Hello,

We rent inspection and cleaning equipment to ventilation contractors. We need a small tethered camera crawler that drives through air ducts before and after cleaning, so that the contractor can show the client the result. Rental users are rough on machines they don't own, so our depot must be able to change a wheel, a drive motor or a camera with hand tools, without stripping the whole vehicle. We expect to buy 120 a year. It should be a mid-priced tool: cost matters, but a unit that is off hire costs us more.

The smallest ducts are 250 mm wide and 150 mm high. In a 400 mm duct it must turn square to the duct and look into a side branch. Screw tips stand up to 12 mm out of the floor. The ducts are unlit, dusty and sometimes damp, so we ask for IP54. The operator needs a good picture ahead, and another astern for backing out. One person carries it up a ladder: 3.5 kg at most, without the tether.

It should run at 0.2 m/s or more and take out all 30 m of tether, including round two right-angle bends. If it dies in the duct, we pull it back by the tether with up to 150 N. The plug must carry none of that.

It must work with our existing drums and control boxes. The tether is 7.5 mm thick, weighs about 60 g a metre, takes the pull, and may not be bent tighter than three times its diameter. It ends in a straight 12-contact locking plug, whose socket needs a 20 mm panel hole and four M3 screws on a 20 mm square. The box supplies 24 V DC, 32 W in all. It has two reversible 24 V feeds, a dimmable lamp feed (9 V, up to 0.7 A), a supply for electronics, one composite-video line and one switched 24 V line.

Regards,
Equipment purchasing

**Design reasoning**

**What the duct and the tether ask for**

1. *Tether drag sets the drive.* On a straight run, with friction of 0.35, it is 30 m x 0.06 kg/m x 9.81 x 0.35 = 6 N. Two right-angle bends near the crawler multiply that by e^(0.35 x π) = 3, to about 19 N. At an estimated 3.0 kg, rubber on clean dry steel (0.7) grips with 3.0 x 9.81 x 0.7 = 21 N. Grip is therefore the limit, and motors beyond that are wasted.

2. *Recovery is the largest outside load.* 150 N is seven times what the wheels can pull, so it gets its own path.

**Turning square in 400 mm**

3. *Skid steering.* The two reversible feeds could serve one drive and one steering motor. Steered wheels need an arc, though, and can't turn the vehicle on the spot. One feed for each side can. The wheelbase is 148 mm and the track 159 mm, so the sideways scrub has the shorter lever.

4. *Two motors and two chains.* A motor for each wheel would put two end to end across the hull. Each is about 75 mm long with its terminals, and the hull is 82 mm wide inside. Two motors lying across it, one ahead of the other, do fit: their centres are 32 mm apart and they are 28 mm thick. A chain on each side joins front and rear wheels, so a wheel that lifts over a joint costs no drive.

5. *Torque.* Each gearmotor gives 0.55 N m at 75 rpm. Through 12 and 15 teeth a side gets 0.55 x 15/12 x 0.95 = 0.65 N m at 60 rpm. With the load evenly spread, the tyres slip at 10.3 N x 0.041 m = 0.42 N m a side, so turning doesn't stall the motors. On 82 mm tyres 60 rpm is 0.26 m/s.

**A chain that has to wrap a low motor**

6. *Idlers.* The hull is 29 mm high inside, which suits a 28 mm motor. A straight lower run would pass 26.6 mm above the floor, while the motor sprocket's pitch circle ends at 25.4 mm. The chain would only graze it. Two 11-tooth idlers lift the run on either side and wrap it about 117 degrees round the sprocket.

7. *Upper run.* The lifted lower run would now meet the upper one. An acetal rail on the deck's edge carries the upper run with its roller centres at 61.3 mm, 9 mm above those on the higher idler.

8. *Tension.* One idler a side slides 12 mm in an upright T-slot. Its own M4 screw clamps it and is reached from outside. The slot is blind, so the hull stays tight.

9. *Bearings.* Rated chain pull is 0.55 N m / 11.6 mm = 47 N, acting outside the side plate. A 686 ball bearing in each motor flange, 11 mm from the chain, relieves the gearbox. Each stub axle runs in two 686 bearings 20 mm apart in a 22 mm cross tube.

**Keeping dust out of a hull that gets opened**

10. *Hull.* Two side plates and two end walls of 6061 form a frame 102 mm wide with a 10 mm rim. The lids' screws lie outside the O-ring. Deck and cover close metal on metal, and a 2 mm cord in a 1.5 mm groove is squeezed by a quarter whatever the screw torque.

11. *Lids.* The deck is 3 mm 5052, light and easy to anodise. The bottom cover is 3 mm stainless 304: it may scrape, and its weight lies low.

12. *Shafts.* Each motor shaft has a lip seal, and each axle a felt washer in front of its sealed bearings.

**Seeing ahead and astern**

13. *Two fixed cameras.* One panning camera would need a third reversible feed. A front and a rear camera need only the switched line, which works a relay on the junction board. Both look out at 92.5 mm, above the 82 mm tyres. Six small lights beside each lens cover the near field. A 6 W LED lamp lights the duct ahead.

14. *Quick change.* Front camera and lamp plug into sealed M8 sockets in the deck, with four and three poles so that they can't be swapped. The rear camera's working parts draw out with its face plate after four screws.

**Pulling without the plug**

15. *Eye and slack.* A 4 mm stainless eye reaches under and past the plug's body. A shackle and a wire-mesh grip take the pull, while about 150 mm of tether lies slack in a bow beside them. The eye's load acts 14.5 mm below its two screws: 150 x 14.5 = 2,175 N mm on two sections 13.5 mm wide and 4 mm thick gives 30 N/mm². Prying about the tab's top edge loads each M4 screw with 150 x 26/11.5/2 = 170 N.

**Making 120 a year**

Casting or moulding tools would be spread over too few units, so our metal and plastic pieces are cut from stock.

- Side plates, walls, camera bodies and foot: milled 6061. Inside corners get cutter radii.
- Cross tubes, hubs, rims, lamp and lens parts: turned 6061, with milled details.
- Axles: turned 303, journals ground for the bearings. Tensioner nuts: milled 303.
- Sprockets and idlers: C45, turned, teeth milled, zinc plated.
- Deck, cover, pull eye, hood and lamp yoke: laser-cut sheet, bent where needed. Seal grooves are milled afterwards.
- Chain guides and cable bush: acetal, milled and turned.
- Bought: gearmotors, 6 mm chain, bearings, spiked model-car tyres with foam rings, camera modules, lenses, LED, glasses, seals, connectors, shackle and grip, shoulder bag and tool lanyard.

**Wiring**

The socket's twelve wires cross the rear tube through a 26 x 12 mm window to a junction board under the deck. The board carries keyed plugs. Its fuses, 12 V converter and video relay aren't drawn yet. The lamp's three-pole plug fits neither motor's two-pole header.

**Assembly**

1. Build axles with bearings, spacers and clips, and push them into the tubes.
2. Set tubes and walls on the right plate, then close with the left.
3. Tip the motors in from below and screw on their flanges from outside.
4. Add felts, sprockets, idlers, pins and hubs, then socket and pull eye.
5. Build the cameras and lamp. Fix the rear camera and junction board to the deck, and screw the deck down.
6. Fit guides and chains, set the tension, and screw on the chain covers, once designed.
7. Plug in the leads, test, and close the bottom cover.
8. Fit wheels, front camera and lamp, then tether and grip.

**Service**

- Wheel: one M4 locknut.
- Motor: take off the chain cover, bottom cover, chain, motor sprocket and key, and unplug the motor's wires. The flange comes out between the tyres and the motor out below. The deck stays on, and so do the wheels if the chain cover can be made to come off past them.
- Front camera: its plug and two screws from below.

**Check against the brief**

- 250 x 150 mm duct: met, 190 mm wide and 118.5 mm high.
- Turning square in 400 mm: met on paper. The bend guard reaches 151 mm from the middle, so the vehicle sweeps about 302 mm. Bent off behind it, the tether needs 151 + 24 + 4 = 179 mm of the 200 mm to the wall. Front camera and lamp then face the branch. How the slack tether lies is to be tested.
- 12 mm screw tips: clearance met. The lowest point is the shackle pin, at 16 mm. How well a tyre climbs over a tip is to be tested.
- 3.5 kg: estimated at 3.0 kg before chain covers, bag and lanyard, to be weighed with them. That leaves them 0.5 kg; if they need more, a bottom cover of 5052 would save about 0.25 kg.
- 0.2 m/s: met on paper, 0.26 m/s at rated load and a full 24 V. The loss in 30 m of tether is to be measured.
- 30 m on a straight run: met, 6 N against 12 N even at a friction of 0.4.
- 30 m round two bends: not shown even on clean dry steel, as 19 N against 21 N rests on estimated friction. Both pulls are to be measured. Missed on dusty or greasy steel, where grip falls to about 12 N. More weight would help, at the cost of the ladder. It would take 19/(0.4 x 9.81) = 4.8 kg, so weight alone is no cure. Could your contractors enter dirty runs at an opening between the bends? One bend leaves 6.2 x e^(0.35 x π/2) = 11 N against those 12 N, which is too close to promise before a trial on dirty steel.
- 150 N recovery: met by calculation in eye and screws, with 30 N/mm² against about 205 at yield, and 170 N against 210 x 8.78 = 1,840 N for the softest stainless M4. Open for the axles: one caught wheel can take all 150 N, too near the 160 N below. They need stronger steel and a larger outer bearing. Shackle and grip are rated at 80 kg and 1 kN. The plug carries nothing while the bow stays slack, which is to be tested with the tether pulled to either side.
- IP54: to be tested.
- 24 V, 32 W: motors 21.6 W, lamp 6.3 W and cameras with lights 3.4 W make 31.3 W before converter loss. That is tight at full motor rating, but the tyres slip earlier. To be measured. Starting or stalled, one motor draws up to 1.8 A x 24 V = 43 W. Does your box limit that? If not, the junction board needs a current limiter for each motor.
- Picture ahead and astern: provided. Quality in a dark duct is to be tested.
- Depot repair: met by layout for wheels and cameras. For a motor it is open until the chain cover's removal is worked out. Times are to be tested on a crawler with chain covers.
- Existing tether and box: met for the tether, with 12 contacts, a 20 mm hole and four M3 screws on a 20 mm square. The bow is laid with a radius of 24 mm, against the 22.5 mm allowed. The box stays open for its power, and until you tell us which contact carries which feed.
- Price: not costed. Quotes for 120 a year are to be got before release.

Weak spots, and what must change:

- It isn't rated for a fall. 160 N on one wheel puts 160 x 55.5/20 = 444 N on the outer axle bearing, its static limit, and bends the axle to about its yield. Dropped from a ladder it could hit someone below, so each crawler comes with a closed shoulder bag for the climb and a tool lanyard rated for 5 kg. The lanyard goes round the pull eye and is made fast to the building, not to the climber, before the crawler leaves the bag. Lanyard and eye are to be drop-tested together.
- The chains run outside the hull and will collect lint. They can also draw in a finger, and a guard against that is missed so far. Each side needs a screwed-on cover over chain and sprockets. The chain runs only 3.3 mm from the tyres, and one idler screw a side only 2.3 mm. That is too little for a cover beside a soft tyre that is pushed sideways in every turn. How far the wheels must move outward, how the cover is held and comes off for a motor change, and what it weighs are to be worked out. Each millimetre outward makes the crawler 2 mm wider, for which the smallest duct has room, but also adds 160 x 1/20 = 8 N to the 444 N on the outer axle bearing.

The model that follows has no chain covers yet. We won't release the crawler for hire without them and the stronger axles and bearings, nor before lanyard and eye have passed their drop test. The two-bend run waits for the measured pulls and your answer.

design.py (build123d, millimetres) builds the pieces and their assembly, and ends with product, the parts list, where each made piece names the folder of its shop programs. Its other words: bodies: what moves as one, the first standing still; joins: how the copies of a body hold; joints: a tree, each at 0 in the pose drawn; flexible: thin and springy; couples: gears, screws, belts and cables; rolls: how it runs on the floor; cables: drawn only; order: each copy with the way it comes from, and how far; show: about six seconds of the product at work; along: threaded on before the wire is fixed; yearly: how many are made in a year; spec: the ratings, loads, sizes and flows of such a product; drives: what moves each axis; tools: tool points with their payload. Part 1 of 3:

FILE: design.py
"""Tethered four-wheel duct inspection crawler. It drives toward -y; left and right are as seen from the front."""

from math import asin, atan2, copysign, cos, degrees, hypot, pi, radians, sin, sqrt, tan

from build123d import *


# ---------------------------------------------------------------- sizes

# Metric screws, by their diameter
PITCH = {2: 0.4, 2.5: 0.45, 3: 0.5, 4: 0.7, 8: 1.25}
CLEARANCE, CLOSE_CLEARANCE = {2: 2.2, 2.5: 2.9, 3: 3.4, 4: 4.5}, {2.5: 2.7, 3: 3.2}
SINK = {2.5: 5.6, 3: 6.72, 4: 8.96}  # ISO 10642 heads
LEAD = 0.3  # lead-in chamfer of seats and spigots

# Running gear
TRACK, WHEELBASE, AXLE_Z = 159, 148, 41
AXLE_Y = WHEELBASE / 2

# O-rings lie in grooves, and their joints close metal on metal
CORD, CORD_GAP, CORD_GROOVE = 1.5, 1.2, 2  # cameras and lamp, squeezed by a fifth
HULL_CORD, HULL_CORD_GAP, HULL_GROOVE = 2, 1.5, 2.7  # deck and cover, squeezed by a quarter

# Chassis
INNER_X, PLATE_T = 45, 6
OUTER_X = INNER_X + PLATE_T
RIM_T = 10  # the walls, and the side plates between them: screws outside, O-ring inside
HULL_X, STEP = OUTER_X - RIM_T, RIM_T - PLATE_T
FRAME_Z, FRAME_H = 37, 29  # middle and height of side plates and walls
FRONT_WALL_Y, REAR_WALL_Y = -59.5, 96  # the walls' screw lines
FRONT_Y, REAR_Y = FRONT_WALL_Y - PLATE_T / 2, REAR_WALL_Y + PLATE_T / 2
HULL_Y = (FRONT_Y + RIM_T, REAR_Y - RIM_T)  # the shoulders that the walls stand against
PLATE_END = REAR_Y + 1.5  # leaves an edge round the rear countersinks
WALL_SCREW_Z = (-7, 7)
EDGE_THREAD, BLIND_THREAD = 8, 7.3  # M3 in the edges; M4 that ends inside the hull's wall
DOWEL_D, DOWEL_SLIP, DOWEL_HOLE, WALL_DOWEL_L, LID_DOWEL_L, LID_DOWEL_X = 3, 0.05, 6, 10, 8, 32
DOWEL_SLOT_FLOOR = 2.5  # behind the walls' screw lines: the shoulders alone set a wall along the robot, its dowels only set its height
LID_HOLE, LID_SLOT_L = DOWEL_D + 0.1, 3.7  # deck and cover: a hole on the front dowel, a slot on the rear one
HULL_SEAL_INSET, HULL_SEAL_R, HULL_SEAL_Y = 7, 6, (FRONT_Y + REAR_Y) / 2
HULL_SEAL = (2 * (OUTER_X - HULL_SEAL_INSET), REAR_Y - FRONT_Y - 2 * HULL_SEAL_INSET, HULL_SEAL_R)  # its centre line
SHEET_T, DECK_FRONT_Y, DECK_CORNER_R, TONGUE_W, TONGUE_Y = 3, -85, 3, 72, -103
DECK_Z, COVER_TOP = FRAME_Z + FRAME_H / 2, FRAME_Z - FRAME_H / 2
DECK_TOP = DECK_Z + SHEET_T
RIM_SCREW_X = INNER_X + PLATE_T / 2
DECK_SCREW_Y = {-1: (-52, 1, 52, 88), 1: (-52, -1, 88)}  # on the right, the rear camera's case is bolted down hard over the long span
COVER_SCREW_Y = dict.fromkeys((-1, 1), (-52, 0, 50, 88))
FRONT_SCREW_X, REAR_SCREW_X = (3,), (-24, 24)
LID_DOWELS = [(LID_DOWEL_X, y) for y in (FRONT_WALL_Y, REAR_WALL_Y)]


def rim_screws(side_y):
    return ([(side * RIM_SCREW_X, y) for side in (-1, 1) for y in side_y[side]]
            + [(x, FRONT_WALL_Y) for x in FRONT_SCREW_X] + [(x, REAR_WALL_Y) for x in REAR_SCREW_X])


DECK_SCREWS, COVER_SCREWS = rim_screws(DECK_SCREW_Y), rim_screws(COVER_SCREW_Y)

# Cross tubes: the axles lie above the tube's centre, and the screws go into its thick underside
TUBE_D, TUBE_PLAY, TUBE_DROP, TUBE_RECESS = 22, 0.04, 3, 1.5
TUBE_END = INNER_X + TUBE_RECESS
TUBE_BORE, SEAT_DEPTH, TUBE_THREAD = 10.5, 25.1, 9
TUBE_SCREWS, TUBE_DOWEL = [(-4.5, -6.5), (4.5, -6.5)], (8.3, -1.5)  # from the tube's centre; the dowel clocks it
WINDOW_W, WINDOW_H, WINDOW_R = 26, 12, 3.5  # the tether's wires cross the rear tube
BEARING_BORE, BEARING_D, BEARING_W, BEARING_RING = 6, 13, 5, 8.2  # 686
SPACER_D, SPACER_BORE, SPACER_L = 8, 6.1, 15
AXLE_HOLE, FELT_D, FELT_T, FELT_RECESS = 9, 12, 2, 1.7

# Stations along an axle, from the middle of the robot
AXLE_START, AXLE_END = 19, 89.5
INNER_BEARING_X = TUBE_END - 2 * BEARING_W - SPACER_L
SPROCKET_X, CHAIN_X, SET_SCREW_X, SPROCKET_END = 51.1, 57, 64, 68
PIN_X, THREAD_X = 69.5, 81
JOURNAL_D = BEARING_BORE + 0.004  # ground to k5
COLLAR_D, SHAFT_D, FLAT_AT, FLAT_L, PIN_D, PIN_L = 8, 5.98, 2.5, 6, 2, 10
CLIP_GROOVE_D, CLIP_GROOVE_W, CLIP_T = 4, 0.75, 0.7  # DIN 6799
RELIEF_D, RELIEF_W = 3, 1.5

# Chain drive: ISO 606 size 04
CHAIN_PITCH, ROLLER_D, CHAIN_INNER, LINK_T, LINK_H, LINK_WAIST, CHAIN_PIN_D, CHAIN_W = 6, 4, 2.8, 0.9, 5, 3.8, 1.85, 7.4
AXLE_TEETH, MOTOR_TEETH, IDLER_TEETH = 15, 12, 11
TOOTH_W, TOOTH_TIP, TOOTH_SEAT_R, TOOTH_TAPER = 2.6, 1.4, 2.1, 0.4
SPROCKET_BOSS_D, SPROCKET_HUB_D = 11, 16
MOTOR_BOSS_GAP = 1  # room for the gearbox's end float
MOTOR_Y, MOTOR_D, GEARBOX_L, MOTOR_L, MOTOR_SHAFT_L = -16, 28, 34, 72, 26  # y of the right drive; the left one is turned half a turn
PILOT_D, PILOT_H, PILOT_LEAD, MOTOR_PCD, TERMINAL_AT, TERMINAL_L = 16, 2, 0.5, 22, 8, 3
PILOT_DEPTH = PILOT_H + 0.2
MOTOR_SEAT = PILOT_DEPTH + BEARING_W + 0.1
LIP_SEAL_D, LIP_SEAL_W = 12, 2
KEY_W, KEY_L, KEY_X, KEY_FLOOR, KEYWAY_TO = 2, 12, 60, 1.8, 4  # DIN 6885
MOTOR_SCREWS = [(MOTOR_PCD / 2 * cos(radians(a)), MOTOR_PCD / 2 * sin(radians(a))) for a in range(45, 360, 90)]
IDLER_X = CHAIN_X - BEARING_W / 2
IDLER_HUB_D, IDLER_SEAT_D, IDLER_LIP, IDLER_LIP_D, IDLER_W = 15.4, BEARING_D - 0.015, 0.8, 11.5, 7  # N7 for its 686, between the lip and a snap ring
SNAP_GROOVE_D, SNAP_GROOVE_W, SNAP_T, SNAP_BORE, SNAP_GAP = 13.4, 1.1, 1, 10.8, 3  # snap ring SB 13 for bores
BUSH_BASE_D, BUSH_BASE_T, BUSH_HOLE, JOURNAL_L = 12, 2, 4.2, BEARING_W - 0.2
FIXED_IDLER = (-41.2, 41.5)

# Motor flange: it lies flush in the side plate, shares one bore with the gearbox's pilot, and unbolts outward between the tyres.
# The motor then tips about the lower edge of its face and leaves the built hull by the bottom, with its bearing on its shaft
FLANGE_W, FLANGE_R, FLANGE_T, FLANGE_GAP, FLANGE_PLAY, MOTOR_TIP = 24, 4, 3, 0.2, 0.03, 22
FLANGE_L, FLANGE_SEAT = RIM_T - PILOT_DEPTH, MOTOR_SEAT - PILOT_DEPTH
FLANGE_POCKET = (FLANGE_W + 2 * FLANGE_GAP, FLANGE_W + 2 * FLANGE_GAP, FLANGE_R + FLANGE_GAP)
JACK_HOLES = [(0, -9.9), (0, 9.9)]  # M2.5 threads, to press it out

# Tensioner: the second idler's own screw clamps it to a nut in a blind T-slot, so that only sprockets stand in the chain's plane.
# A new chain of 70 links closes at TENSION_SET; the slot gives 2.5 mm of slack to fit it, and takes up 10 mm, or 2.4 % of wear
TENSION_Y, TENSION_SET, TENSION_RANGE = 10, 32.2, (29.5, 41.5)  # heights of the idler; the cover and the slot's end stop the nut
SLOT_W, SLOT_NECK, SLOT_LIP, SLOT_H, TIP_GROOVE_W, TIP_GROOVE = 10, 6.2, 2, 2.5, 5, 6.2  # the screw's tip runs in a groove in its floor
T_NUT_W, T_NUT_NECK, T_NUT_T, T_NUT_RISE = 9.6, 6, 2.3, 1.7
T_NUT_STRAIGHT = 2 * (TENSION_RANGE[0] - COVER_TOP) - T_NUT_W
SLOT_ENDS = (COVER_TOP, TENSION_RANGE[1] + T_NUT_STRAIGHT / 2)

# Chain guide: the upper run rolls on its rail, above motor sprocket and idlers
GUIDE_Y, GUIDE_X, GUIDE_TAIL_X, GUIDE_T, GUIDE_RELIEF = (-48, 18), 44, 48.5, 3.8, 1
RAIL_W, RAIL_TOP, RAMP_L, RAMP_DROP, RAMP_PATH_R = 2.4, 4.8, 4, 0.8, 20
RAMP_RELIEF_W = 3  # beside each ramp the flange is sunk as far as the ramp drops, and clears the link plates
GUIDE_SCREW_Y, GUIDE_BORE_D, GUIDE_SEAT, GUIDE_THREAD, GUIDE_NOTCH_W = (-43.5, -31.5), 6.2, 2.3, 5.5, 7  # ahead of the motor flange
FENCE_W, FENCE_H = 1.5, 1.2  # lies against the deck's edge, and lines the rail up with the chain

# Wheels: the 12 mm hexagon and 2 mm pin of model cars
HEX_AF, HEX_PLAY, HEX_CORNER_R, HEX_OVER, HEX_L, HEX_DEPTH = 12, 0.1, 2, 13, 4.5, 4
HUB_D, HUB_SLOT, HUB_SLOT_L, HUB_SLOT_DEPTH = 16, 2.1, 12, 2.8
RIM_W, RIM_FLANGE_D, RIM_SEAT_D, RIM_BORE, RIM_RIDGE_D = 29, 57, 52, 48, 55
BEAD_OUT, BEAD_IN, RIDGE_IN = 13, 10, 8.5  # from the wheel's middle plane
WEB_IN, WEB_OUT, WEB_HOLES, WEB_HOLE_D, WEB_PCD = -4.5, 2.5, 6, 10, 31
HUB_L = TRACK / 2 + WEB_IN + HEX_DEPTH - SPROCKET_END
TYRE_W, CROWN_R, SHOULDER_R, TYRE_WALL, SEAM = 31, 38.2, 6, 2.5, 0.3
SPIKES, SPIKE_H, SPIKE_ROOT_D, SPIKE_TIP_D = 20, 3, 2.8, 1.6
CROWN_ROWS, SHOULDER_ROWS = [(6, 0), (9, 0.5), (15, 0)], [(36, 0.5)]  # lean from the middle plane, and stagger
FOAM_D, FOAM_W = 70, 15

# Cameras: x across, y up, z out of the face
CAMERA_Z, FRONT_CAMERA_AT, REAR_CAMERA_AT = 92.5, (36.5, -105), (30, 67)
FACE, FACE_T, FACE_R, SPIGOT_H, SPIGOT_PLAY = 52, 3, 1.5, 3, 0.1
BODY, BODY_R, FRONT_BODY_L, REAR_BODY_L, BODY_FLOOR = 48, 1, 34, 62, 4
BODY_AT = FACE_T
ROOM_W, ROOM_H, ROOM_R = 44, 34, 6.5
SPIGOT = (ROOM_W - 2 * SPIGOT_PLAY, ROOM_H - 2 * SPIGOT_PLAY, ROOM_R - SPIGOT_PLAY)
FACE_SEAL = (SPIGOT[0] + CORD_GROOVE, SPIGOT[1] + CORD_GROOVE, SPIGOT[2] + CORD_GROOVE / 2)
FACE_SCREWS = [(x, y) for x in (-13.5, 13.5) for y in (-21, 21)]
FACE_THREAD, FACE_DOWEL = 8, (0, -21.5)
LEDS = [(x, y) for x in (-19.5, 19.5) for y in (-10, 0, 10)]
PIPE_D, PIPE_L, PIPE_PLAY = 3, 12.5, 0.05
BOARD_POSTS = [(x, y) for x in (-14, 14) for y in (-14, 14)]  # 32 mm board camera, M2 on 28 mm
POST_THREAD, SHORT_POST, LONG_POST, PCB_T = 3.6, 8, 10, 1.6
LIGHT_BOARD_AT = FACE_T + SPIGOT_H + SHORT_POST
CAMERA_BOARD_AT = LIGHT_BOARD_AT + PCB_T + LONG_POST
LIGHT_BOARD_W, LIGHT_BOARD_H, LIGHT_BOARD_R, LIGHT_BOARD_HOLE = 43, 33, 6, 15.5
LIGHT_PADS = [(18.5, 3.2), (18.5, 6.8)]
BEZEL_D, BEZEL_T, BEZEL_THREAD, BEZEL_RELIEF_D, BEZEL_TAIL_D, BEZEL_L = 31, 1.5, 26, 24.5, 23, 12.5
BEZEL_STEP_D, BEZEL_STEP, CONE_D, THROAT_D, CONE_END, NOTCH_W, NOTCH_DEPTH = 25, 0.5, 22, 11, 4.5, 2.5, 1.5
GLASS_SEAT_AT, GLASS_SEAT_D, GLASS_D, GLASS_T = 5.3, 16.6, 16, 1.5
RING_AT = GLASS_SEAT_AT + CORD_GAP + GLASS_T
RING_THREAD, RING_PITCH, RING_RUN_OUT, RING_NOSE_D, RING_NOSE = 18, 0.5, 1.3, 17.3, 1.5
RING_BORE, RING_SLOT_W, RING_SLOT_DEPTH, LENS_AT = 14.5, 1.5, 0.8, 9
RING_L, RING_CORE_D = BEZEL_L - RING_AT, RING_THREAD - RING_PITCH
MODULE_PLUG, MODULE_PLUG_SIZE = (3, 9), (7, 5, 4)  # side entry, so that the cores lie along the board
GLAND_AT, GLAND_BOSS_D, GLAND_BOSS_H, GLAND_WELL_D = (0, -8.5), 13, 4, 10  # boss and well leave 9 mm between the gland and the board
LEAD_X, LEAD_AT, LEAD_HOLE, SLEEVE_D, SLEEVE_PLAY = -1.5, 42, 12, 15, 0.1  # the rear camera's JST PHR-4 plug, 9.8 x 4.5, passes this bore
SLEEVE_HEAD_D, SLEEVE_HEAD_T, SLEEVE_RECESS_D, SLEEVE_RECESS = 17, 1.5, 17.5, 1.6
HOOD_T, HOOD_BEND_R, HOOD_CORNER_R, HOOD_RELIEF = 2, 2, 4, 1.5
HOOD_SCREWS, HOOD_SCREW_HOLE, HOOD_THREAD, HOOD_HOLE, HOOD_GAP = [(-19, -20), (19, -20)], 3.6, 5, 14, 0.6
BODY_SCREWS = [(-9, 19), (9, 19)]  # across and deep
PLINTH_X, PLINTH_THREAD, PLINTH_SEAL_INSET, PLINTH_SEAL_R = (-15, 20), 6.5, 2.5, 5
PLINTH_SCREWS = [(x, deep) for x in (-8, 13) for deep in (11, 57)]  # across and deep
PLINTH_H = CAMERA_Z - BODY / 2 - DECK_TOP
ROOM_FLOOR, CASE_SOLE = (BODY - ROOM_H) / 2, DECK_TOP - CAMERA_Z
PLINTH_MIDDLE = (sum(PLINTH_X) / 2, BODY_AT + REAR_BODY_L / 2)
CASE_SEAL = (PLINTH_X[1] - PLINTH_X[0] - 2 * PLINTH_SEAL_INSET, REAR_BODY_L - 2 * PLINTH_SEAL_INSET, PLINTH_SEAL_R)

# Front camera's foot, in the deck's x and y
FOOT_Y, FOOT_X, SHELF_X, PAD_X = (-103, -68.5), (7, 36), (-2, 52), (19, 52)
SHELF_Z, PAD_FRONT_Y, FOOT_R = (5.5, 8.5), -92, 2
LEDGE_X, LEDGE_Z, LEDGE_R = (17, 33), 3.8, 3.5
FOOT_SCREW, FOOT_DOWEL, FOOT_DOWEL_D = (13, -98), (24, -98), 4
FOOT_SUNK_SCREW = (13, -89)  # both screws stand ahead of the cross tube, where a key reaches them
FOOT_BORE_D, FOOT_BORE_Z = 8, 10


def under_front_camera(x, deep):
    return FRONT_CAMERA_AT[0] + x, FRONT_CAMERA_AT[1] + deep


def under_rear_camera(x, deep):
    return REAR_CAMERA_AT[0] - x, REAR_CAMERA_AT[1] - deep


SLEEVE_AT = under_rear_camera(LEAD_X, LEAD_AT)

# Lamp: z out of its face
LAMP_AT, LAMP_D, APERTURE_D, LIP_T, LAMP_BEZEL_L = (-28, -85, 80.5), 50, 42, 1.2, 12
LAMP_THREAD, LAMP_RELIEF_D, LAMP_BORE, LAMP_GLASS_D, LAMP_GLASS_T = 47, 45.4, 45.9, 45, 3
GLASS_BORE, GLASS_BORE_AT, SLIP_RING_T, GLASS_LIFT = 45.3, 3.4, 0.5, 0.2  # the bezel centres the glass and turns on a PTFE ring
NOSE_AT = LIP_T + SLIP_RING_T + LAMP_GLASS_T + GLASS_LIFT
LAMP_SEAL_D, LAMP_GROOVE = 40, CORD_GAP - GLASS_LIFT
BARREL_AT, BARREL_D, BARREL_FLATS, PIVOT_AT, LAMP_L = 14, 44, 43, 20.5, 44
FIN_AT, FIN_GAP, FIN_PITCH, FINS, FIN_ROOT_D = 28, 2, 4, 4, 33
REFLECTOR_D, REFLECTOR_SEAT, REFLECTOR_L, REFLECTOR_THROAT, REFLECTOR_WALL, REFLECTOR_PLAY = 37, 3, 15, 12, 1, 0.1
LED_AT, LED_FLOOR_D, LED_D, LED_THREAD, LED_SCREWS = 24, 23, 20, 5.5, [(-7.5, 0), (7.5, 0)]
LED_NOTCH, WELL_AT, PIVOT_THREAD = 2.6, 17.5, 6.2  # the pivots' holes end short of the LED's well
GLAND_DROP, GLAND_HOLE, GLAND_THREAD, GLAND_NIPPLE = 9, 4, 7, 5
YOKE_T, YOKE_BEND_R, YOKE_W = 3, 3, 12  # the ears are set to the lamp's flats on a gauge
YOKE_TAIL, YOKE_NECK, YOKE_TAB = (-15, 15, 6, 33), (11.5, 17.5, -28.5, -6), (6, 20, -38, -28.5)  # x0, x1, y0, y1
YOKE_TAB_SCREW = (15, -33.5)  # from the middle of its base
YOKE_SCREWS = [(-9.5, 28), (9.5, 28)]  # from above, behind the lamp, into blind nuts
YOKE_AT = (LAMP_AT[0], LAMP_AT[1] + PIVOT_AT)
EAR_Z = LAMP_AT[2] - DECK_TOP
NUT_SHANK_D, NUT_SHANK_H, NUT_BODY_D, NUT_BODY_L, NUT_THREAD = 4.2, 1.4, 6.3, 8, 5.5  # blind clinch nut M3

# Lamp and front camera are plugged into the deck: M8 circular connectors, IEC 61076-2-104, of 3 and 4 poles so that they can't be swapped
HEAD_SOCKETS = {"lamp": (2, -41), "front camera": (20, -41)}
HEAD_THREAD, HEAD_HOLE, HEAD_AF, HEAD_NUT_T, HEAD_TAIL, HEAD_TOP, HEAD_MOUTH = 10, 10.2, 13, 2.5, 8, 9, 5
HEAD_PLUG_Z, HEAD_PLUG_L, LEAD_D = 18, 22, 3

# Junction board, hung face down under the deck
BOARD_X, BOARD_Y, BOARD_W, BOARD_L, BOARD_R, STANDOFF_L, STANDOFF_D, STANDOFF_THREAD = -4, 47, 66, 28, 2, 10, 4.2, 4.5
BOARD_HOLES = [(x, y) for x in (-29, 29) for y in (-10, 10)]
BOARD_Z = DECK_TOP - STANDOFF_L
PLUG_PITCH, PLUG_H = 2, 8  # JST PH
PLUGS = {"tether": (12, 0, 10, 180), "front camera": (4, -19.5, 10, 0), "rear camera": (4, 19.5, 10, 180),  # poles, x, y, turn
         "left motor": (2, -29, 0, 90), "right motor": (2, -20.5, -10, 90), "lamp": (3, -20.5, -1, 90)}  # the lamp's plug fits no motor's header

# Tether
SOCKET_HOLE, SOCKET_FLANGE, SOCKET_FLANGE_T, SOCKET_THREAD, SOCKET_TAIL = 20, 26, 2, 18, 13
SOCKET_SCREWS = [(x, y) for x in (-10, 10) for y in (-10, 10)]
SOCKET_SCREW_THREAD = 5
PLUG_AT, GUARD_AT, NECK_D, NECK_L, GUARD_D, GUARD_END, TETHER_D = 4, 30, 12, 4, 15, 52, 7.5  # a straight plug, which points astern
EYE_Z, EYE_T, EYE_BEND_R, EYE_TAB_X, EYE_TAB_H = 21.5, 4, 5, (22, 40), 28
EYE_REACH, EYE_AT, EYE_HOLE, EYE_SHOULDER, EYE_NOSE_W, EYE_BAY = 41, 35, CLOSE_CLEARANCE[3], 13, 20, 21  # it reaches under and past the plug's body
EYE_SCREWS = [(x, 16.5) for x in (-31, 31)]  # across, and above its underside
SHACKLE_D, SHACKLE_JAW, SHACKLE_L, SHACKLE_EAR_D, SHACKLE_EAR_T = 3, 4.5, 13.5, 7, 3.2  # its length is from the pin's axis to the inside of the bow
STROP_D, STROP_EYE_R, GRIP_AT, GRIP_L, GRIP_MESH = 2, 5, 120, 70, 0.8

DOWN, UP = (Align.CENTER, Align.CENTER, Align.MAX), (Align.CENTER, Align.CENTER, Align.MIN)

# ---------------------------------------------------------------- features


def section(points):
    """Half section of a round piece, from (radius, z) corners."""
    with BuildSketch(Plane.XZ) as sketch:
        with BuildLine():
            Polyline(*points, close=True)
        make_face()
    return sketch.sketch


def bore(d, depth):
    Cylinder(d / 2, depth, align=DOWN, mode=Mode.SUBTRACT)


def sink(d):
    Cone(0, d / 2, d / 2, align=DOWN, mode=Mode.SUBTRACT)


def seat(d, depth):
    """A fitted bore with its lead-in."""
    bore(d, depth)
    Cone(d / 2, d / 2 + LEAD, LEAD, align=DOWN, mode=Mode.SUBTRACT)


def drill_depth(d, thread):
    return round(thread + 2 * PITCH[d], 1)


def tapped(d, thread):
    bore(d, thread)
    bore(d - PITCH[d], drill_depth(d, thread))


def reamed(d, depth):
    bore(d, depth)
    bore(d - 0.2, depth + 1)


def countersunk(d, depth):
    bore(CLEARANCE[d], depth)
    sink(SINK[d])


def at(points, z):
    return Locations(*[(x, y, z) for x, y in points])


def facing(way, points):
    """Places for holes that are drilled into a face that looks this way."""
    return Locations(*[Location(Plane(point, z_dir=way)) for point in points])


def patch(x0, x1, y0, y1, radius=0, mode=Mode.ADD):
    with Locations(((x0 + x1) / 2, (y0 + y1) / 2)):
        RectangleRounded(x1 - x0, y1 - y0, radius, mode=mode) if radius else Rectangle(x1 - x0, y1 - y0, mode=mode)


def polar(radius, angle, centre=(0, 0)):
    return centre[0] + radius * cos(radians(angle)), centre[1] + radius * sin(radians(angle))


def rounded_outline(corners):
    """A face from (x, y, radius) corners."""
    with BuildSketch(mode=Mode.PRIVATE) as face:
        Polygon(*[corner[:2] for corner in corners], align=None)
        for x, y, radius in corners:
            if radius:
                fillet(face.vertices().sort_by_distance((x, y))[0], radius)
    return face.sketch


def groove(line, width):
    """The face of an O-ring's groove, about a centre line (width, length, corner radius)."""
    w, h, radius = line
    RectangleRounded(w + width, h + width, radius + width / 2)
    RectangleRounded(w - width, h - width, radius - width / 2, mode=Mode.SUBTRACT)


def ring(outside, inside, height):
    with BuildPart() as piece:
        with BuildSketch():
            Circle(outside / 2)
            Circle(inside / 2, mode=Mode.SUBTRACT)
        extrude(amount=height)
    return piece.part


def turned(points):
    with BuildPart() as piece:
        revolve(section(points), Axis.Z)
    return piece.part


# ---------------------------------------------------------------- chassis

IDLERS = [FIXED_IDLER, (TENSION_Y, TENSION_SET)]


def side_plate_holes(side):
    """Hole centres in a side plate, seen from outside, from the robot's middle and the plate's mid height."""
    tube_z = AXLE_Z - TUBE_DROP - FRAME_Z
    return {"axle": [(y, AXLE_Z - FRAME_Z) for y in (-AXLE_Y, AXLE_Y)],
            "tube": [(y, tube_z) for y in (-AXLE_Y, AXLE_Y)],
            "tube screws": [(y + u, tube_z + v) for y in (-AXLE_Y, AXLE_Y) for u, v in TUBE_SCREWS],
            "tube dowels": [(y + TUBE_DOWEL[0], tube_z + TUBE_DOWEL[1]) for y in (-AXLE_Y, AXLE_Y)],
            "wall screws": [(side * y, z) for y in (FRONT_WALL_Y, REAR_WALL_Y) for z in WALL_SCREW_Z],
            "wall dowels": [(side * y, 0) for y in (FRONT_WALL_Y, REAR_WALL_Y)],
            "motor": [(MOTOR_Y, 0)],
            "motor screws": [(MOTOR_Y + u, v) for u, v in MOTOR_SCREWS],
            "idler": [(FIXED_IDLER[0], FIXED_IDLER[1] - FRAME_Z)]}


def side_plate_edge_holes(side):
    """Place along the plate, upper or lower edge, and depth of thread."""
    return ([(side * y, edge, EDGE_THREAD) for edge, screws in ((1, DECK_SCREW_Y), (-1, COVER_SCREW_Y)) for y in screws[side]]
            + [(y, 1, GUIDE_THREAD) for y in GUIDE_SCREW_Y])


def side_plate(side):
    holes = side_plate_holes(side)
    with BuildPart() as plate:
        with BuildSketch():
            patch(*sorted((-side * AXLE_Y, side * PLATE_END)), -FRAME_H / 2, FRAME_H / 2)
            with Locations((-side * AXLE_Y, 0)):
                Circle(FRAME_H / 2)
        extrude(amount=PLATE_T)
        with BuildSketch():
            patch(*sorted(side * y for y in HULL_Y), -FRAME_H / 2, FRAME_H / 2)
        extrude(amount=-STEP)
        chamfer(plate.edges().filter_by(Axis.Y).group_by(Axis.Z)[0], LEAD)
        with at(holes["axle"], PLATE_T):
            bore(AXLE_HOLE, PLATE_T)
            bore(FELT_D, FELT_RECESS)
        with BuildSketch(Plane.XY.offset(PLATE_T)), Locations(*holes["motor"]):
            RectangleRounded(*FLANGE_POCKET)
        extrude(amount=-FLANGE_T, mode=Mode.SUBTRACT)
        with at(holes["motor"], PLATE_T - FLANGE_T):
            seat(PILOT_D, RIM_T)
        with at(holes["motor screws"], PLATE_T):
            bore(CLEARANCE[3], RIM_T)
        for (low, high), width, start, end in ((SLOT_ENDS, SLOT_NECK, 0, SLOT_LIP), (SLOT_ENDS, SLOT_W, SLOT_LIP, SLOT_LIP + SLOT_H),
                                               (TENSION_RANGE, TIP_GROOVE_W, SLOT_LIP, TIP_GROOVE)):
            with BuildSketch(Plane.XY.offset(PLATE_T - start)), Locations((TENSION_Y, (low + high) / 2 - FRAME_Z)):
                SlotCenterToCenter(high - low, width, rotation=90)
            extrude(amount=start - end, mode=Mode.SUBTRACT)
        with at(holes["tube screws"] + holes["wall screws"], PLATE_T):
            countersunk(3, RIM_T)
        with at(holes["idler"], PLATE_T):
            tapped(4, BLIND_THREAD)
        with at(holes["wall dowels"], PLATE_T):
            reamed(DOWEL_D, DOWEL_HOLE)
        with at(holes["tube dowels"], PLATE_T):
            bore(PIN_D, PLATE_T)
        for y, z in holes["tube"]:
            mouth = 0 if side * y < 0 else STEP
            with facing((0, 0, -1), [(y, z, -mouth)]):
                seat(TUBE_D, TUBE_RECESS + mouth)
        with facing((0, 0, -1), [(*p, -STEP) for p in holes["motor"]]):
            seat(PILOT_D, PILOT_DEPTH)
        for y, edge, depth in side_plate_edge_holes(side):
            with facing((0, edge, 0), [(y, edge * FRAME_H / 2, PLATE_T / 2)]):
                tapped(3, depth)
    return plate.part


def make_left_side_plate():
    return side_plate(-1)


def make_right_side_plate():
    return side_plate(1)


def wall_blank(edge_screws):
    """Its screws and dowels lie in z = 0, and its outer face looks to +z."""
    with BuildPart() as wall:
        with Locations((0, 0, PLATE_T / 2)):
            Box(2 * INNER_X, FRAME_H, RIM_T, align=DOWN)
        with BuildSketch(Plane.XY.offset(PLATE_T / 2)), Locations((-INNER_X, 0), (INNER_X, 0)):
            SlotOverall(2 * DOWEL_HOLE, DOWEL_D + DOWEL_SLIP)
        extrude(amount=-PLATE_T / 2 - DOWEL_SLOT_FLOOR, mode=Mode.SUBTRACT)
        for way in (-1, 1):
            with facing((way, 0, 0), [(way * INNER_X, z, 0) for z in WALL_SCREW_Z]):
                tapped(3, EDGE_THREAD - 1)
            with facing((0, way, 0), [(x, way * FRAME_H / 2, 0) for x in edge_screws]):
                tapped(3, EDGE_THREAD)
            with facing((0, way, 0), [(LID_DOWEL_X, way * FRAME_H / 2, 0)]):
                bore(DOWEL_D, DOWEL_HOLE)
    return wall.part


def make_front_wall():
    return wall_blank(FRONT_SCREW_X)


EYE_TAPS = [(x, FRAME_Z - EYE_Z - z) for x, z in EYE_SCREWS]


def make_rear_wall():
    with BuildPart() as wall:
        add(wall_blank(REAR_SCREW_X))
        with Locations((0, 0, PLATE_T / 2)):
            seat(SOCKET_HOLE, RIM_T)
        with at(SOCKET_SCREWS, PLATE_T / 2):
            tapped(3, SOCKET_SCREW_THREAD)
        with at(EYE_TAPS, PLATE_T / 2):
            tapped(4, BLIND_THREAD)
    return wall.part


def under_yoke(x, y):
    return YOKE_AT[0] + x, YOKE_AT[1] + y


GUIDE_SCREWS = [(side * RIM_SCREW_X, side * y) for side in (-1, 1) for y in GUIDE_SCREW_Y]
DECK_STANDOFFS = [(BOARD_X + x, BOARD_Y - y) for x, y in BOARD_HOLES]
DECK_NUTS = [under_yoke(*p) for p in YOKE_SCREWS]
DECK_PLINTH_SCREWS = [under_rear_camera(*p) for p in PLINTH_SCREWS]
DECK_CUTS = ([(p, HEAD_HOLE) for p in HEAD_SOCKETS.values()]
             + [(SLEEVE_AT, SLEEVE_D), (FOOT_SCREW, CLEARANCE[4]), (under_yoke(*YOKE_TAB_SCREW), CLEARANCE[3])])
DECK_DRILLED = [(p, CLEARANCE[3]) for p in DECK_SCREWS + GUIDE_SCREWS] + [(LID_DOWELS[0], LID_HOLE)]
DECK_REAMED = [(p, STANDOFF_D) for p in DECK_STANDOFFS] + [(p, NUT_SHANK_D) for p in DECK_NUTS] + [(FOOT_DOWEL, FOOT_DOWEL_D)]
DECK_SUNK = DECK_PLINTH_SCREWS + [FOOT_SUNK_SCREW]


def make_deck():
    with BuildPart() as deck:
        with BuildSketch() as outline:
            patch(-OUTER_X, OUTER_X, DECK_FRONT_Y, REAR_Y)
            patch(-TONGUE_W / 2, TONGUE_W / 2, TONGUE_Y, DECK_FRONT_Y)
            fillet(outline.vertices(), DECK_CORNER_R)
            for centre, d in DECK_CUTS + DECK_DRILLED + DECK_REAMED:
                with Locations(centre):
                    Circle(d / 2, mode=Mode.SUBTRACT)
            with Locations(LID_DOWELS[1]):
                SlotOverall(LID_SLOT_L, LID_HOLE, rotation=90, mode=Mode.SUBTRACT)
        extrude(amount=SHEET_T)
        with BuildSketch(), Locations((0, HULL_SEAL_Y)):
            groove(HULL_SEAL, HULL_GROOVE)
        extrude(amount=HULL_CORD_GAP, mode=Mode.SUBTRACT)
        with facing((0, 0, -1), [(*p, 0) for p in DECK_SUNK]):
            countersunk(3, SHEET_T)
    return deck.part


def make_bottom_cover():
    with BuildPart() as cover:
        with BuildSketch():
            patch(-OUTER_X, OUTER_X, FRONT_Y, REAR_Y, DECK_CORNER_R)
            with Locations(LID_DOWELS[1]):
                SlotOverall(LID_SLOT_L, LID_HOLE, rotation=90, mode=Mode.SUBTRACT)
        extrude(amount=-SHEET_T)
        with at(COVER_SCREWS, 0):
            bore(CLEARANCE[3], SHEET_T)
        with at(LID_DOWELS[:1], 0):
            bore(LID_HOLE, SHEET_T)
        with BuildSketch(), Locations((0, HULL_SEAL_Y)):
            groove(HULL_SEAL, HULL_GROOVE)
        extrude(amount=-HULL_CORD_GAP, mode=Mode.SUBTRACT)
    return cover.part


def make_front_cross_tube():
    with BuildPart() as tube:
        Cylinder((TUBE_D - TUBE_PLAY) / 2, 2 * TUBE_END)
        chamfer(tube.edges().filter_by(GeomType.CIRCLE), LEAD)
        for end in (-1, 1):
            with facing((0, 0, end), [(0, TUBE_DROP, end * TUBE_END)]):
                bore(TUBE_BORE, TUBE_END)
                seat(BEARING_D, SEAT_DEPTH)
            with facing((0, 0, end), [(*p, end * TUBE_END) for p in TUBE_SCREWS]):
                tapped(3, TUBE_THREAD)
            with facing((0, 0, end), [(end * TUBE_DOWEL[0], TUBE_DOWEL[1], end * TUBE_END)]):
                bore(PIN_D + 0.1, DOWEL_HOLE)
    return tube.part


def make_rear_cross_tube():
    with BuildPart() as tube:
        add(make_front_cross_tube())
        with BuildSketch(Plane.YZ):
            RectangleRounded(WINDOW_H, WINDOW_W, WINDOW_R)
        extrude(amount=TUBE_D, both=True, mode=Mode.SUBTRACT)
    return tube.part


def eye_outline(start, end_radius=0):
    """The pull eye from above, its two legs beginning at y = start."""
    inner, outer = EYE_TAB_X
    half = [(EYE_NOSE_W / 2, EYE_BAY, 3), (inner, EYE_SHOULDER, 2), (inner, start, end_radius), (outer, start, end_radius), (outer, EYE_BAY, 6),
            (EYE_NOSE_W / 2, EYE_REACH, 10)]
    return half + [(-x, y, radius) for x, y, radius in half[::-1]]


def make_pull_eye():  # takes the tether's pull on the centre line, and guards the plug from below
    inner, outer = EYE_TAB_X
    knee = EYE_BEND_R + EYE_T
    with BuildPart() as eye:
        extrude(rounded_outline(eye_outline(knee)), EYE_T, dir=(0, 0, 1))
        with BuildSketch(Plane.YZ.offset(inner), Plane.YZ.offset(-outer)):
            patch(0, EYE_T, knee, EYE_TAB_H)
            with BuildSketch(mode=Mode.PRIVATE) as bend:
                with Locations((knee, knee)):
                    Circle(knee)
                    Circle(EYE_BEND_R, mode=Mode.SUBTRACT)
                patch(0, knee, 0, knee, mode=Mode.INTERSECT)
            add(bend.sketch)
        extrude(amount=outer - inner)
        fillet(eye.edges().filter_by(Axis.Y).group_by(Axis.Z)[-1], DECK_CORNER_R)
        with at([(0, EYE_AT)], EYE_T):
            bore(EYE_HOLE, EYE_T)
        with facing((0, 1, 0), [(x, EYE_T, z) for x, z in EYE_SCREWS]):
            bore(CLEARANCE[4], EYE_T)
    return eye.part


# ---------------------------------------------------------------- drive

AXLE_OUTLINE = [(r, x - AXLE_START) for r, x in [
    (JOURNAL_D / 2 - LEAD, AXLE_START), (JOURNAL_D / 2, AXLE_START + LEAD), (JOURNAL_D / 2, TUBE_END), (COLLAR_D / 2, TUBE_END),
    (COLLAR_D / 2, SPROCKET_X), (SHAFT_D / 2, SPROCKET_X), (SHAFT_D / 2, THREAD_X - LEAD), (SHAFT_D / 2 - LEAD, THREAD_X),
    (2, THREAD_X), (2, AXLE_END - 0.5), (1.5, AXLE_END)]]


def make_stub_axle():
    with BuildPart() as axle:
        revolve(section([(0, 0), *AXLE_OUTLINE, (0, AXLE_END - AXLE_START)]), Axis.Z)
        for d, start, width in ((CLIP_GROOVE_D, INNER_BEARING_X - CLIP_GROOVE_W, CLIP_GROOVE_W), (RELIEF_D, THREAD_X, RELIEF_W)):
            with Locations((0, 0, start - AXLE_START)):
                add(ring(COLLAR_D, d, width), mode=Mode.SUBTRACT)
        with Locations((FLAT_AT + 1, 0, SET_SCREW_X - AXLE_START)):
            Box(2, COLLAR_D, FLAT_L, mode=Mode.SUBTRACT)
        with facing((1, 0, 0), [(COLLAR_D / 2, 0, PIN_X - AXLE_START)]):
            bore(PIN_D, COLLAR_D)
    return axle.part


def make_bearing_spacer():
    return ring(SPACER_D, SPACER_BORE, SPACER_L)


def make_felt_washer():
    return ring(FELT_D, COLLAR_D, FELT_T)


def pitch_radius(teeth):
    return CHAIN_PITCH / 2 / sin(pi / teeth)


def tooth_rim(teeth, middle):
    """The section of the toothed rim, from its near face over the tips to its far face."""
    radius, near, far = pitch_radius(teeth), middle - TOOTH_W / 2, middle + TOOTH_W / 2
    return [(radius, near), (radius + TOOTH_TIP, near + TOOTH_TAPER), (radius + TOOTH_TIP, far - TOOTH_TAPER), (radius, far)]


def sprocket_outline(teeth, start):
    rim, length, hub = tooth_rim(teeth, CHAIN_X - SPROCKET_X), SPROCKET_END - SPROCKET_X, SPROCKET_HUB_D / 2
    return [(SPROCKET_BOSS_D / 2, start), (SPROCKET_BOSS_D / 2, rim[0][1]), *rim, (hub, rim[-1][1]), (hub, length - 0.5), (hub - 0.5, length)]


def tooth_gap(teeth):
    """A roller seat, with flanks that are struck from the neighbouring rollers."""
    radius, step, flank = pitch_radius(teeth), 360 / teeth, CHAIN_PITCH - TOOTH_SEAT_R
    neighbour, chord = polar(radius, step), 270 + step / 2
    root, knee, tip = (radius - TOOTH_SEAT_R, 0), polar(flank, chord, neighbour), polar(flank, chord + 45, neighbour)
    other = lambda p: (p[0], -p[1])
    with BuildSketch(mode=Mode.PRIVATE) as gap:
        with BuildLine():
            ThreePointArc(other(knee), root, knee)
            ThreePointArc(knee, polar(flank, chord + 20, neighbour), tip)
            ThreePointArc(other(knee), other(polar(flank, chord + 20, neighbour)), other(tip))
            Line(tip, other(tip))
        make_face()
    return gap.sketch


def toothed(corners, teeth, middle):
    gap = tooth_gap(teeth)
    with BuildPart() as wheel:
        revolve(section(corners), Axis.Z)
        with BuildSketch(Plane.XY.offset(middle)), PolarLocations(0, teeth):
            add(gap)
        extrude(amount=TOOTH_W, both=True, mode=Mode.SUBTRACT)
    return wheel.part


def sprocket(teeth, start=0):
    with BuildPart() as wheel:
        add(toothed([(0, start), *sprocket_outline(teeth, start), (0, SPROCKET_END - SPROCKET_X)], teeth, CHAIN_X - SPROCKET_X))
        with facing((0, 0, -1), [(0, 0, start)]):
            seat(BEARING_BORE, SPROCKET_END - SPROCKET_X)
        with facing((1, 0, 0), [(SPROCKET_HUB_D / 2, 0, SET_SCREW_X - SPROCKET_X)]):
            bore(4, SPROCKET_HUB_D / 2)
    return wheel.part


def make_axle_sprocket():
    return sprocket(AXLE_TEETH)


def make_motor_sprocket():  # the key drives it; the set screw bears on the key
    with BuildPart() as wheel:
        add(sprocket(MOTOR_TEETH, MOTOR_BOSS_GAP))
        with BuildSketch():
            patch(0, KEYWAY_TO, -KEY_W / 2, KEY_W / 2)
        extrude(amount=SPROCKET_END - SPROCKET_X, mode=Mode.SUBTRACT)
    return wheel.part


IDLER_RIM = tooth_rim(IDLER_TEETH, BEARING_W / 2)
IDLER_OUTLINE = [(IDLER_HUB_D / 2, -IDLER_LIP), (IDLER_HUB_D / 2, IDLER_RIM[0][1]), *IDLER_RIM, (IDLER_HUB_D / 2, IDLER_RIM[-1][1]), (IDLER_HUB_D / 2, IDLER_W)]
IDLER_BORE = [(IDLER_SEAT_D / 2 + LEAD, IDLER_W), (IDLER_SEAT_D / 2, IDLER_W - LEAD), (IDLER_SEAT_D / 2, 0), (IDLER_LIP_D / 2, 0), (IDLER_LIP_D / 2, -IDLER_LIP)]


def make_idler():  # a sprocket on a sealed ball bearing
    groove_room = ring(SNAP_GROOVE_D, IDLER_LIP_D, SNAP_GROOVE_W)
    with BuildPart() as idler:
        add(toothed(IDLER_OUTLINE + IDLER_BORE, IDLER_TEETH, BEARING_W / 2))
        with Locations((0, 0, BEARING_W)):
            add(groove_room, mode=Mode.SUBTRACT)
    return idler.part


STUD_SHOULDER = IDLER_X - OUTER_X
STUD_L = STUD_SHOULDER + JOURNAL_L
STUD_OUTLINE = [(SHAFT_D / 2 - LEAD, STUD_L), (SHAFT_D / 2, STUD_L - LEAD), (SHAFT_D / 2, STUD_SHOULDER), (COLLAR_D / 2, STUD_SHOULDER),
                (COLLAR_D / 2, BUSH_BASE_T), (BUSH_BASE_D / 2, BUSH_BASE_T)]


def make_idler_bush():  # its screw's head clamps the bearing's inner ring on the shoulder
    return turned([(BUSH_HOLE / 2, STUD_L), *STUD_OUTLINE, (BUSH_BASE_D / 2, 0), (BUSH_HOLE / 2, 0)])


def make_tensioner_nut():  # its shoulders, at z = 0, and the idler bush's base pinch the slot's lips between them
    with BuildPart() as nut:
        for width, height in ((T_NUT_W, -T_NUT_T), (T_NUT_NECK, T_NUT_RISE)):
            with BuildSketch():
                SlotCenterToCenter(T_NUT_STRAIGHT, width, rotation=90)
            extrude(amount=height)
        with Locations((0, 0, T_NUT_RISE)):
            bore(4, T_NUT_RISE + T_NUT_T)
    return nut.part


FLANGE_SPIGOT = [((PILOT_D - FLANGE_PLAY) / 2 - LEAD, -FLANGE_L), ((PILOT_D - FLANGE_PLAY) / 2, LEAD - FLANGE_L), ((PILOT_D - FLANGE_PLAY) / 2, -FLANGE_T)]


def make_motor_flange():  # holds the shaft seal, and slides over the bearing's outer ring; the motor's four screws hold it
    with BuildPart() as flange:
        with BuildSketch():
            RectangleRounded(FLANGE_W, FLANGE_W, FLANGE_R)
        extrude(amount=-FLANGE_T)
        revolve(section([(0, -FLANGE_L), *FLANGE_SPIGOT, (0, -FLANGE_T)]), Axis.Z)
        bore(AXLE_HOLE, FLANGE_L)
        seat(LIP_SEAL_D, LIP_SEAL_W)
        with facing((0, 0, -1), [(0, 0, -FLANGE_L)]):
            seat(BEARING_D, FLANGE_SEAT)
        with at(MOTOR_SCREWS, 0):
            countersunk(3, FLANGE_T)
        with at(JACK_HOLES, 0):
            bore(2.5, FLANGE_T)
    return flange.part


RAIL_X, GUIDE_EDGE = (CHAIN_X - RAIL_W / 2, CHAIN_X + RAIL_W / 2), OUTER_X + 0.3
NOTCH_Y = [DECK_SCREW_Y[1][1] + way * GUIDE_NOTCH_W / 2 for way in (-1, 1)]  # round a deck screw's head
GUIDE_OUTLINE = [(RAIL_X[1], GUIDE_Y[0], 0), (RAIL_X[1], GUIDE_Y[1], 0), (GUIDE_TAIL_X, GUIDE_Y[1], 1), (GUIDE_TAIL_X, NOTCH_Y[1], 0),
                 (GUIDE_EDGE, NOTCH_Y[1], 2.5), (GUIDE_EDGE, NOTCH_Y[0], 2.5), (GUIDE_X, NOTCH_Y[0], 2), (GUIDE_X, GUIDE_Y[0], 2)]


def make_chain_guide():  # in the deck's x and y, on the right side
    start, end = GUIDE_Y
    with BuildPart() as guide:
        extrude(Pos(0, 0, -FENCE_H) * rounded_outline(GUIDE_OUTLINE), FENCE_H + GUIDE_T, dir=(0, 0, 1))
        with BuildSketch(Plane.YZ.offset(RAIL_X[0])):
            Polygon((start, GUIDE_T), (end, GUIDE_T), (end, RAIL_TOP - RAMP_DROP), (end - RAMP_L, RAIL_TOP), (start + RAMP_L, RAIL_TOP),
                    (start, RAIL_TOP - RAMP_DROP), align=None)
        extrude(amount=RAIL_W)
        for x0, x1, top in ((GUIDE_X, OUTER_X, 0), (OUTER_X + FENCE_W, RAIL_X[1], GUIDE_RELIEF)):  # the sole, and the relief over the idlers
            with BuildSketch(Plane.XY.offset(-FENCE_H)):
                patch(x0, x1, start, end)
            extrude(amount=FENCE_H + top, mode=Mode.SUBTRACT)
        with BuildSketch(Plane.XY.offset(GUIDE_T)), Locations(*[(RAIL_X[0] - RAMP_RELIEF_W / 2, y) for y in GUIDE_Y]):
            SlotCenterToCenter(2 * RAMP_L, RAMP_RELIEF_W, rotation=90)
        extrude(amount=-RAMP_DROP, mode=Mode.SUBTRACT)
        with at([(RIM_SCREW_X, y) for y in GUIDE_SCREW_Y], GUIDE_T):
            bore(CLEARANCE[3], GUIDE_T)
            bore(GUIDE_BORE_D, GUIDE_T - GUIDE_SEAT)
    return guide.part


def chain_rollers():
    """Roller centres round one side's wheels, and the angle of one roller on each wheel. The lower run passes over the idlers, the upper over the guide."""
    ramp_z = DECK_TOP + RAIL_TOP + ROLLER_D / 2 - RAMP_PATH_R
    wheels = [((-AXLE_Y, AXLE_Z), pitch_radius(AXLE_TEETH)), (IDLERS[0], -pitch_radius(IDLER_TEETH)), ((MOTOR_Y, FRAME_Z), pitch_radius(MOTOR_TEETH)),
              (IDLERS[1], -pitch_radius(IDLER_TEETH)), ((AXLE_Y, AXLE_Z), pitch_radius(AXLE_TEETH)),
              ((GUIDE_Y[1] - RAMP_L, ramp_z), RAMP_PATH_R), ((GUIDE_Y[0] + RAMP_L, ramp_z), RAMP_PATH_R)]
    runs = []
    for (a, ra), (b, rb) in zip(wheels, wheels[1:] + wheels[:1]):
        apart = hypot(b[0] - a[0], b[1] - a[1])
        runs.append((degrees(atan2(b[1] - a[1], b[0] - a[0]) - asin((rb - ra) / apart)), sqrt(apart ** 2 - (rb - ra) ** 2) / CHAIN_PITCH))
    steps = [2 * degrees(asin(CHAIN_PITCH / 2 / r)) for _, r in wheels]
    wraps = [(runs[k][0] - runs[k - 1][0]) * copysign(1, step) % 360 / abs(step) for k, step in enumerate(steps)]
    length = sum(wraps) + sum(links for _, links in runs)
    stride, along, rollers, phases = length / round(length), 0.5, [], []
    for k, (centre, r) in enumerate(wheels):
        phases.append(runs[k - 1][0] - copysign(90, r) + along * steps[k])
        while along < wraps[k]:
            rollers.append(polar(r, runs[k - 1][0] - 90 + along * steps[k], centre))
            along += stride
        along -= wraps[k]
        while along < runs[k][1]:
            rollers.append(polar(along * CHAIN_PITCH, runs[k][0], polar(r, runs[k][0] - 90, centre)))
            along += stride
        along -= runs[k][1]
    return rollers, phases


def make_chain():  # one solid, as it lies
    rollers = chain_rollers()[0]
    links = list(zip(rollers, rollers[1:] + rollers[:1]))
    with BuildPart() as chain:
        for first in (0, 1):
            with BuildSketch(mode=Mode.PRIVATE) as plates:
                with Locations(*[Location(((a[0] + b[0]) / 2, (a[1] + b[1]) / 2), degrees(atan2(b[1] - a[1], b[0] - a[0]))) for a, b in links[first::2]]):
                    Rectangle(CHAIN_PITCH, LINK_WAIST)
                with Locations(*rollers):
                    Circle(LINK_H / 2)
            for z in (CHAIN_INNER / 2 + first * LINK_T, -CHAIN_INNER / 2 - (first + 1) * LINK_T):
                extrude(Pos(0, 0, z) * plates.sketch, LINK_T, dir=(0, 0, 1))
        with Locations(*rollers):
            Cylinder(ROLLER_D / 2, CHAIN_INNER)
            Cylinder(CHAIN_PIN_D / 2, CHAIN_W)
    return chain.part

def make_gearmotor():
    pilot = PILOT_D / 2 - 0.02
    with BuildPart() as motor:
        revolve(section([(3.1, PILOT_H), (pilot - PILOT_LEAD, PILOT_H), (pilot, PILOT_H - PILOT_LEAD), (pilot, 0), (MOTOR_D / 2, 0), (MOTOR_D / 2, -GEARBOX_L),
                         (MOTOR_D / 2 - 0.2, -GEARBOX_L), (MOTOR_D / 2 - 0.2, 1 - MOTOR_L), (MOTOR_D / 2 - 1.2, -MOTOR_L), (5, -MOTOR_L),
                         (5, -MOTOR_L - 2), (0, -MOTOR_L - 2), (0, -10.1), (3.1, -10.1)]), Axis.Z)
        with at(MOTOR_SCREWS, 0):
            bore(3, 5.5)
        with at([(0, -TERMINAL_AT), (0, TERMINAL_AT)], -MOTOR_L):
            Box(2.8, 0.6, TERMINAL_L, align=DOWN)
    return motor.part


def make_motor_shaft():
    key = make_key()
    with BuildPart() as shaft:
        revolve(section([(0, -10), (SHAFT_D / 2, -10), (SHAFT_D / 2, MOTOR_SHAFT_L - 0.5), (SHAFT_D / 2 - 0.5, MOTOR_SHAFT_L), (0, MOTOR_SHAFT_L)]), Axis.Z)
        with Locations((KEY_FLOOR, 0, KEY_X - HULL_X)):
            add(key, mode=Mode.SUBTRACT)
    return shaft.part


def make_key():
    with BuildPart() as key:
        with BuildSketch(Plane.YZ):
            SlotOverall(KEY_L, KEY_W, rotation=90)
        extrude(amount=KEY_W)
    return key.part


def make_lip_seal():  # its lip stretched on the shaft
    lip, outside = SHAFT_D / 2 - 0.1, LIP_SEAL_D / 2
    return turned([(lip, LIP_SEAL_W), (lip, LIP_SEAL_W - 0.4), (lip + 1, 0), (outside - LEAD, 0), (outside, LEAD), (outside, LIP_SEAL_W)])


# ---------------------------------------------------------------- wheels

HUB_OUTLINE = [(HUB_D / 2, 0), (HUB_D / 2, HUB_L - HEX_L), (HEX_OVER / 2, HUB_L - HEX_L), (HEX_OVER / 2, HUB_L - 0.5), (HEX_OVER / 2 - 0.5, HUB_L)]


def make_hex_hub():  # the nut clamps rim, hub and sprocket against the axle's collar; the pin, shut in its pocket, only drives
    with BuildPart() as hub:
        revolve(section([(0, 0), *HUB_OUTLINE, (0, HUB_L)]), Axis.Z)
        with BuildSketch(Plane.XY.offset(HUB_L)):
            Circle(HUB_D / 2)
            RegularPolygon((HEX_AF - HEX_PLAY) / 2, 6, major_radius=False, mode=Mode.SUBTRACT)
        extrude(amount=-HEX_L, mode=Mode.SUBTRACT)
        with Locations((0, 0, HUB_L)):
            seat(BEARING_BORE, HUB_L)
        with BuildSketch():
            SlotOverall(HUB_SLOT_L, HUB_SLOT)
        extrude(amount=HUB_SLOT_DEPTH, mode=Mode.SUBTRACT)
    return hub.part


def make_rim():
    edge = [(RIM_BORE / 2, RIM_W / 2 - 1), (RIM_BORE / 2 + 1, RIM_W / 2), (RIM_FLANGE_D / 2 - 0.5, RIM_W / 2), (RIM_FLANGE_D / 2, RIM_W / 2 - 0.5),
            (RIM_FLANGE_D / 2, BEAD_OUT), (RIM_SEAT_D / 2, BEAD_OUT), (RIM_SEAT_D / 2, BEAD_IN), (RIM_RIDGE_D / 2, BEAD_IN),
            (RIM_RIDGE_D / 2, RIDGE_IN), (RIM_SEAT_D / 2, RIDGE_IN)]
    with BuildPart() as rim:
        revolve(section([(BEARING_BORE / 2, WEB_OUT), (RIM_BORE / 2, WEB_OUT), *edge, *[(r, -z) for r, z in edge[::-1]],
                         (RIM_BORE / 2, WEB_IN), (BEARING_BORE / 2, WEB_IN)]), Axis.Z)
        with BuildSketch(Plane.XY.offset(WEB_IN)) as hexagon:
            RegularPolygon(HEX_AF / 2, 6, major_radius=False)
            fillet(hexagon.vertices(), HEX_CORNER_R)
        extrude(amount=HEX_DEPTH, mode=Mode.SUBTRACT)
        chamfer(rim.faces().filter_by(Plane.XY).sort_by_distance((HEX_AF, 0, WEB_IN))[0].inner_wires()[0].edges(), LEAD)
        with Locations((0, 0, WEB_OUT)), PolarLocations(WEB_PCD / 2, WEB_HOLES):
            bore(WEB_HOLE_D, WEB_OUT - WEB_IN)
    return rim.part


SHOULDER_ANGLE = degrees(asin((TYRE_W / 2 - SHOULDER_R) / (CROWN_R - SHOULDER_R)))
SHOULDER_CENTRE = polar(CROWN_R - SHOULDER_R, SHOULDER_ANGLE)


def tyre_section():
    """Crown, shoulders and beads, with the mould's seam round the middle."""
    with BuildSketch(Plane.XZ) as sketch:
        for wall, last, bead in [(0, 103, BEAD_OUT), (TYRE_WALL, 80, BEAD_IN)]:
            with BuildLine():
                CenterArc((0, 0), CROWN_R - wall, -SHOULDER_ANGLE, 2 * SHOULDER_ANGLE)
                shoulder = CenterArc(SHOULDER_CENTRE, SHOULDER_R - wall, SHOULDER_ANGLE, last - SHOULDER_ANGLE)
                end = shoulder @ 1
                side = Polyline(end, (end.X, bead), (RIM_SEAT_D / 2, bead), (RIM_SEAT_D / 2, 0))
                mirror([shoulder, side], Plane.XZ)
            make_face(mode=Mode.SUBTRACT if wall else Mode.ADD)
        with Locations((CROWN_R, 0)):
            Rectangle(2 * SEAM, 2 * SEAM)
    return sketch.sketch


def make_tyre():
    rows = ([(polar(CROWN_R, lean), lean, stagger) for lean, stagger in CROWN_ROWS]
            + [(polar(SHOULDER_R, lean, SHOULDER_CENTRE), lean, stagger) for lean, stagger in SHOULDER_ROWS])
    roots = [Location((r, 0, side * z), (0, 90 - side * lean, 0)) for (r, z), lean, _ in rows for side in (-1, 1)]
    staggers = [stagger for *_, stagger in rows for _ in (-1, 1)]
    sunk = 0.5
    with BuildPart() as tyre:
        revolve(tyre_section(), Axis.Z)
        with Locations(*[Rot(0, 0, (k + stagger + 0.25) * 360 / SPIKES) * root * Pos(0, 0, -sunk) for root, stagger in zip(roots, staggers) for k in range(SPIKES)]):
            Cone(SPIKE_ROOT_D / 2, SPIKE_TIP_D / 2, SPIKE_H + sunk, align=UP)
    return tyre.part


def make_tyre_insert():
    return ring(FOAM_D, RIM_SEAT_D, FOAM_W)


# ---------------------------------------------------------------- cameras


def make_face_plate():
    depth = FACE_T + SPIGOT_H
    with BuildPart() as plate:
        with BuildSketch():
            RectangleRounded(FACE, FACE, FACE_R)
        extrude(amount=-FACE_T)
        with BuildSketch():
            RectangleRounded(*SPIGOT)
        extrude(amount=-depth)
        chamfer(plate.edges().group_by(Axis.Z)[0] + plate.edges().group_by(Axis.Z)[-1], LEAD)
        with BuildSketch(Plane.XY.offset(-FACE_T)):
            groove(FACE_SEAL, CORD_GROOVE)
        extrude(amount=CORD_GAP, mode=Mode.SUBTRACT)
        bore(BEZEL_THREAD, depth)
        with at(FACE_SCREWS, 0):
            countersunk(2.5, FACE_T)
        with at(LEDS, 0):
            bore(PIPE_D, depth)
        with at([FACE_DOWEL], 0):
            bore(PIN_D, FACE_T)
        with facing((0, 0, -1), [(*p, -depth) for p in BOARD_POSTS]):
            tapped(2, POST_THREAD)
    return plate.part


BODY_CORNERS = [(BODY / 2, -BODY / 2), (BODY / 2, BODY / 2), (-BODY / 2, BODY / 2), (-BODY / 2, -BODY / 2)]
CASE_CORNERS = BODY_CORNERS + [(x, CASE_SOLE) for x in PLINTH_X]
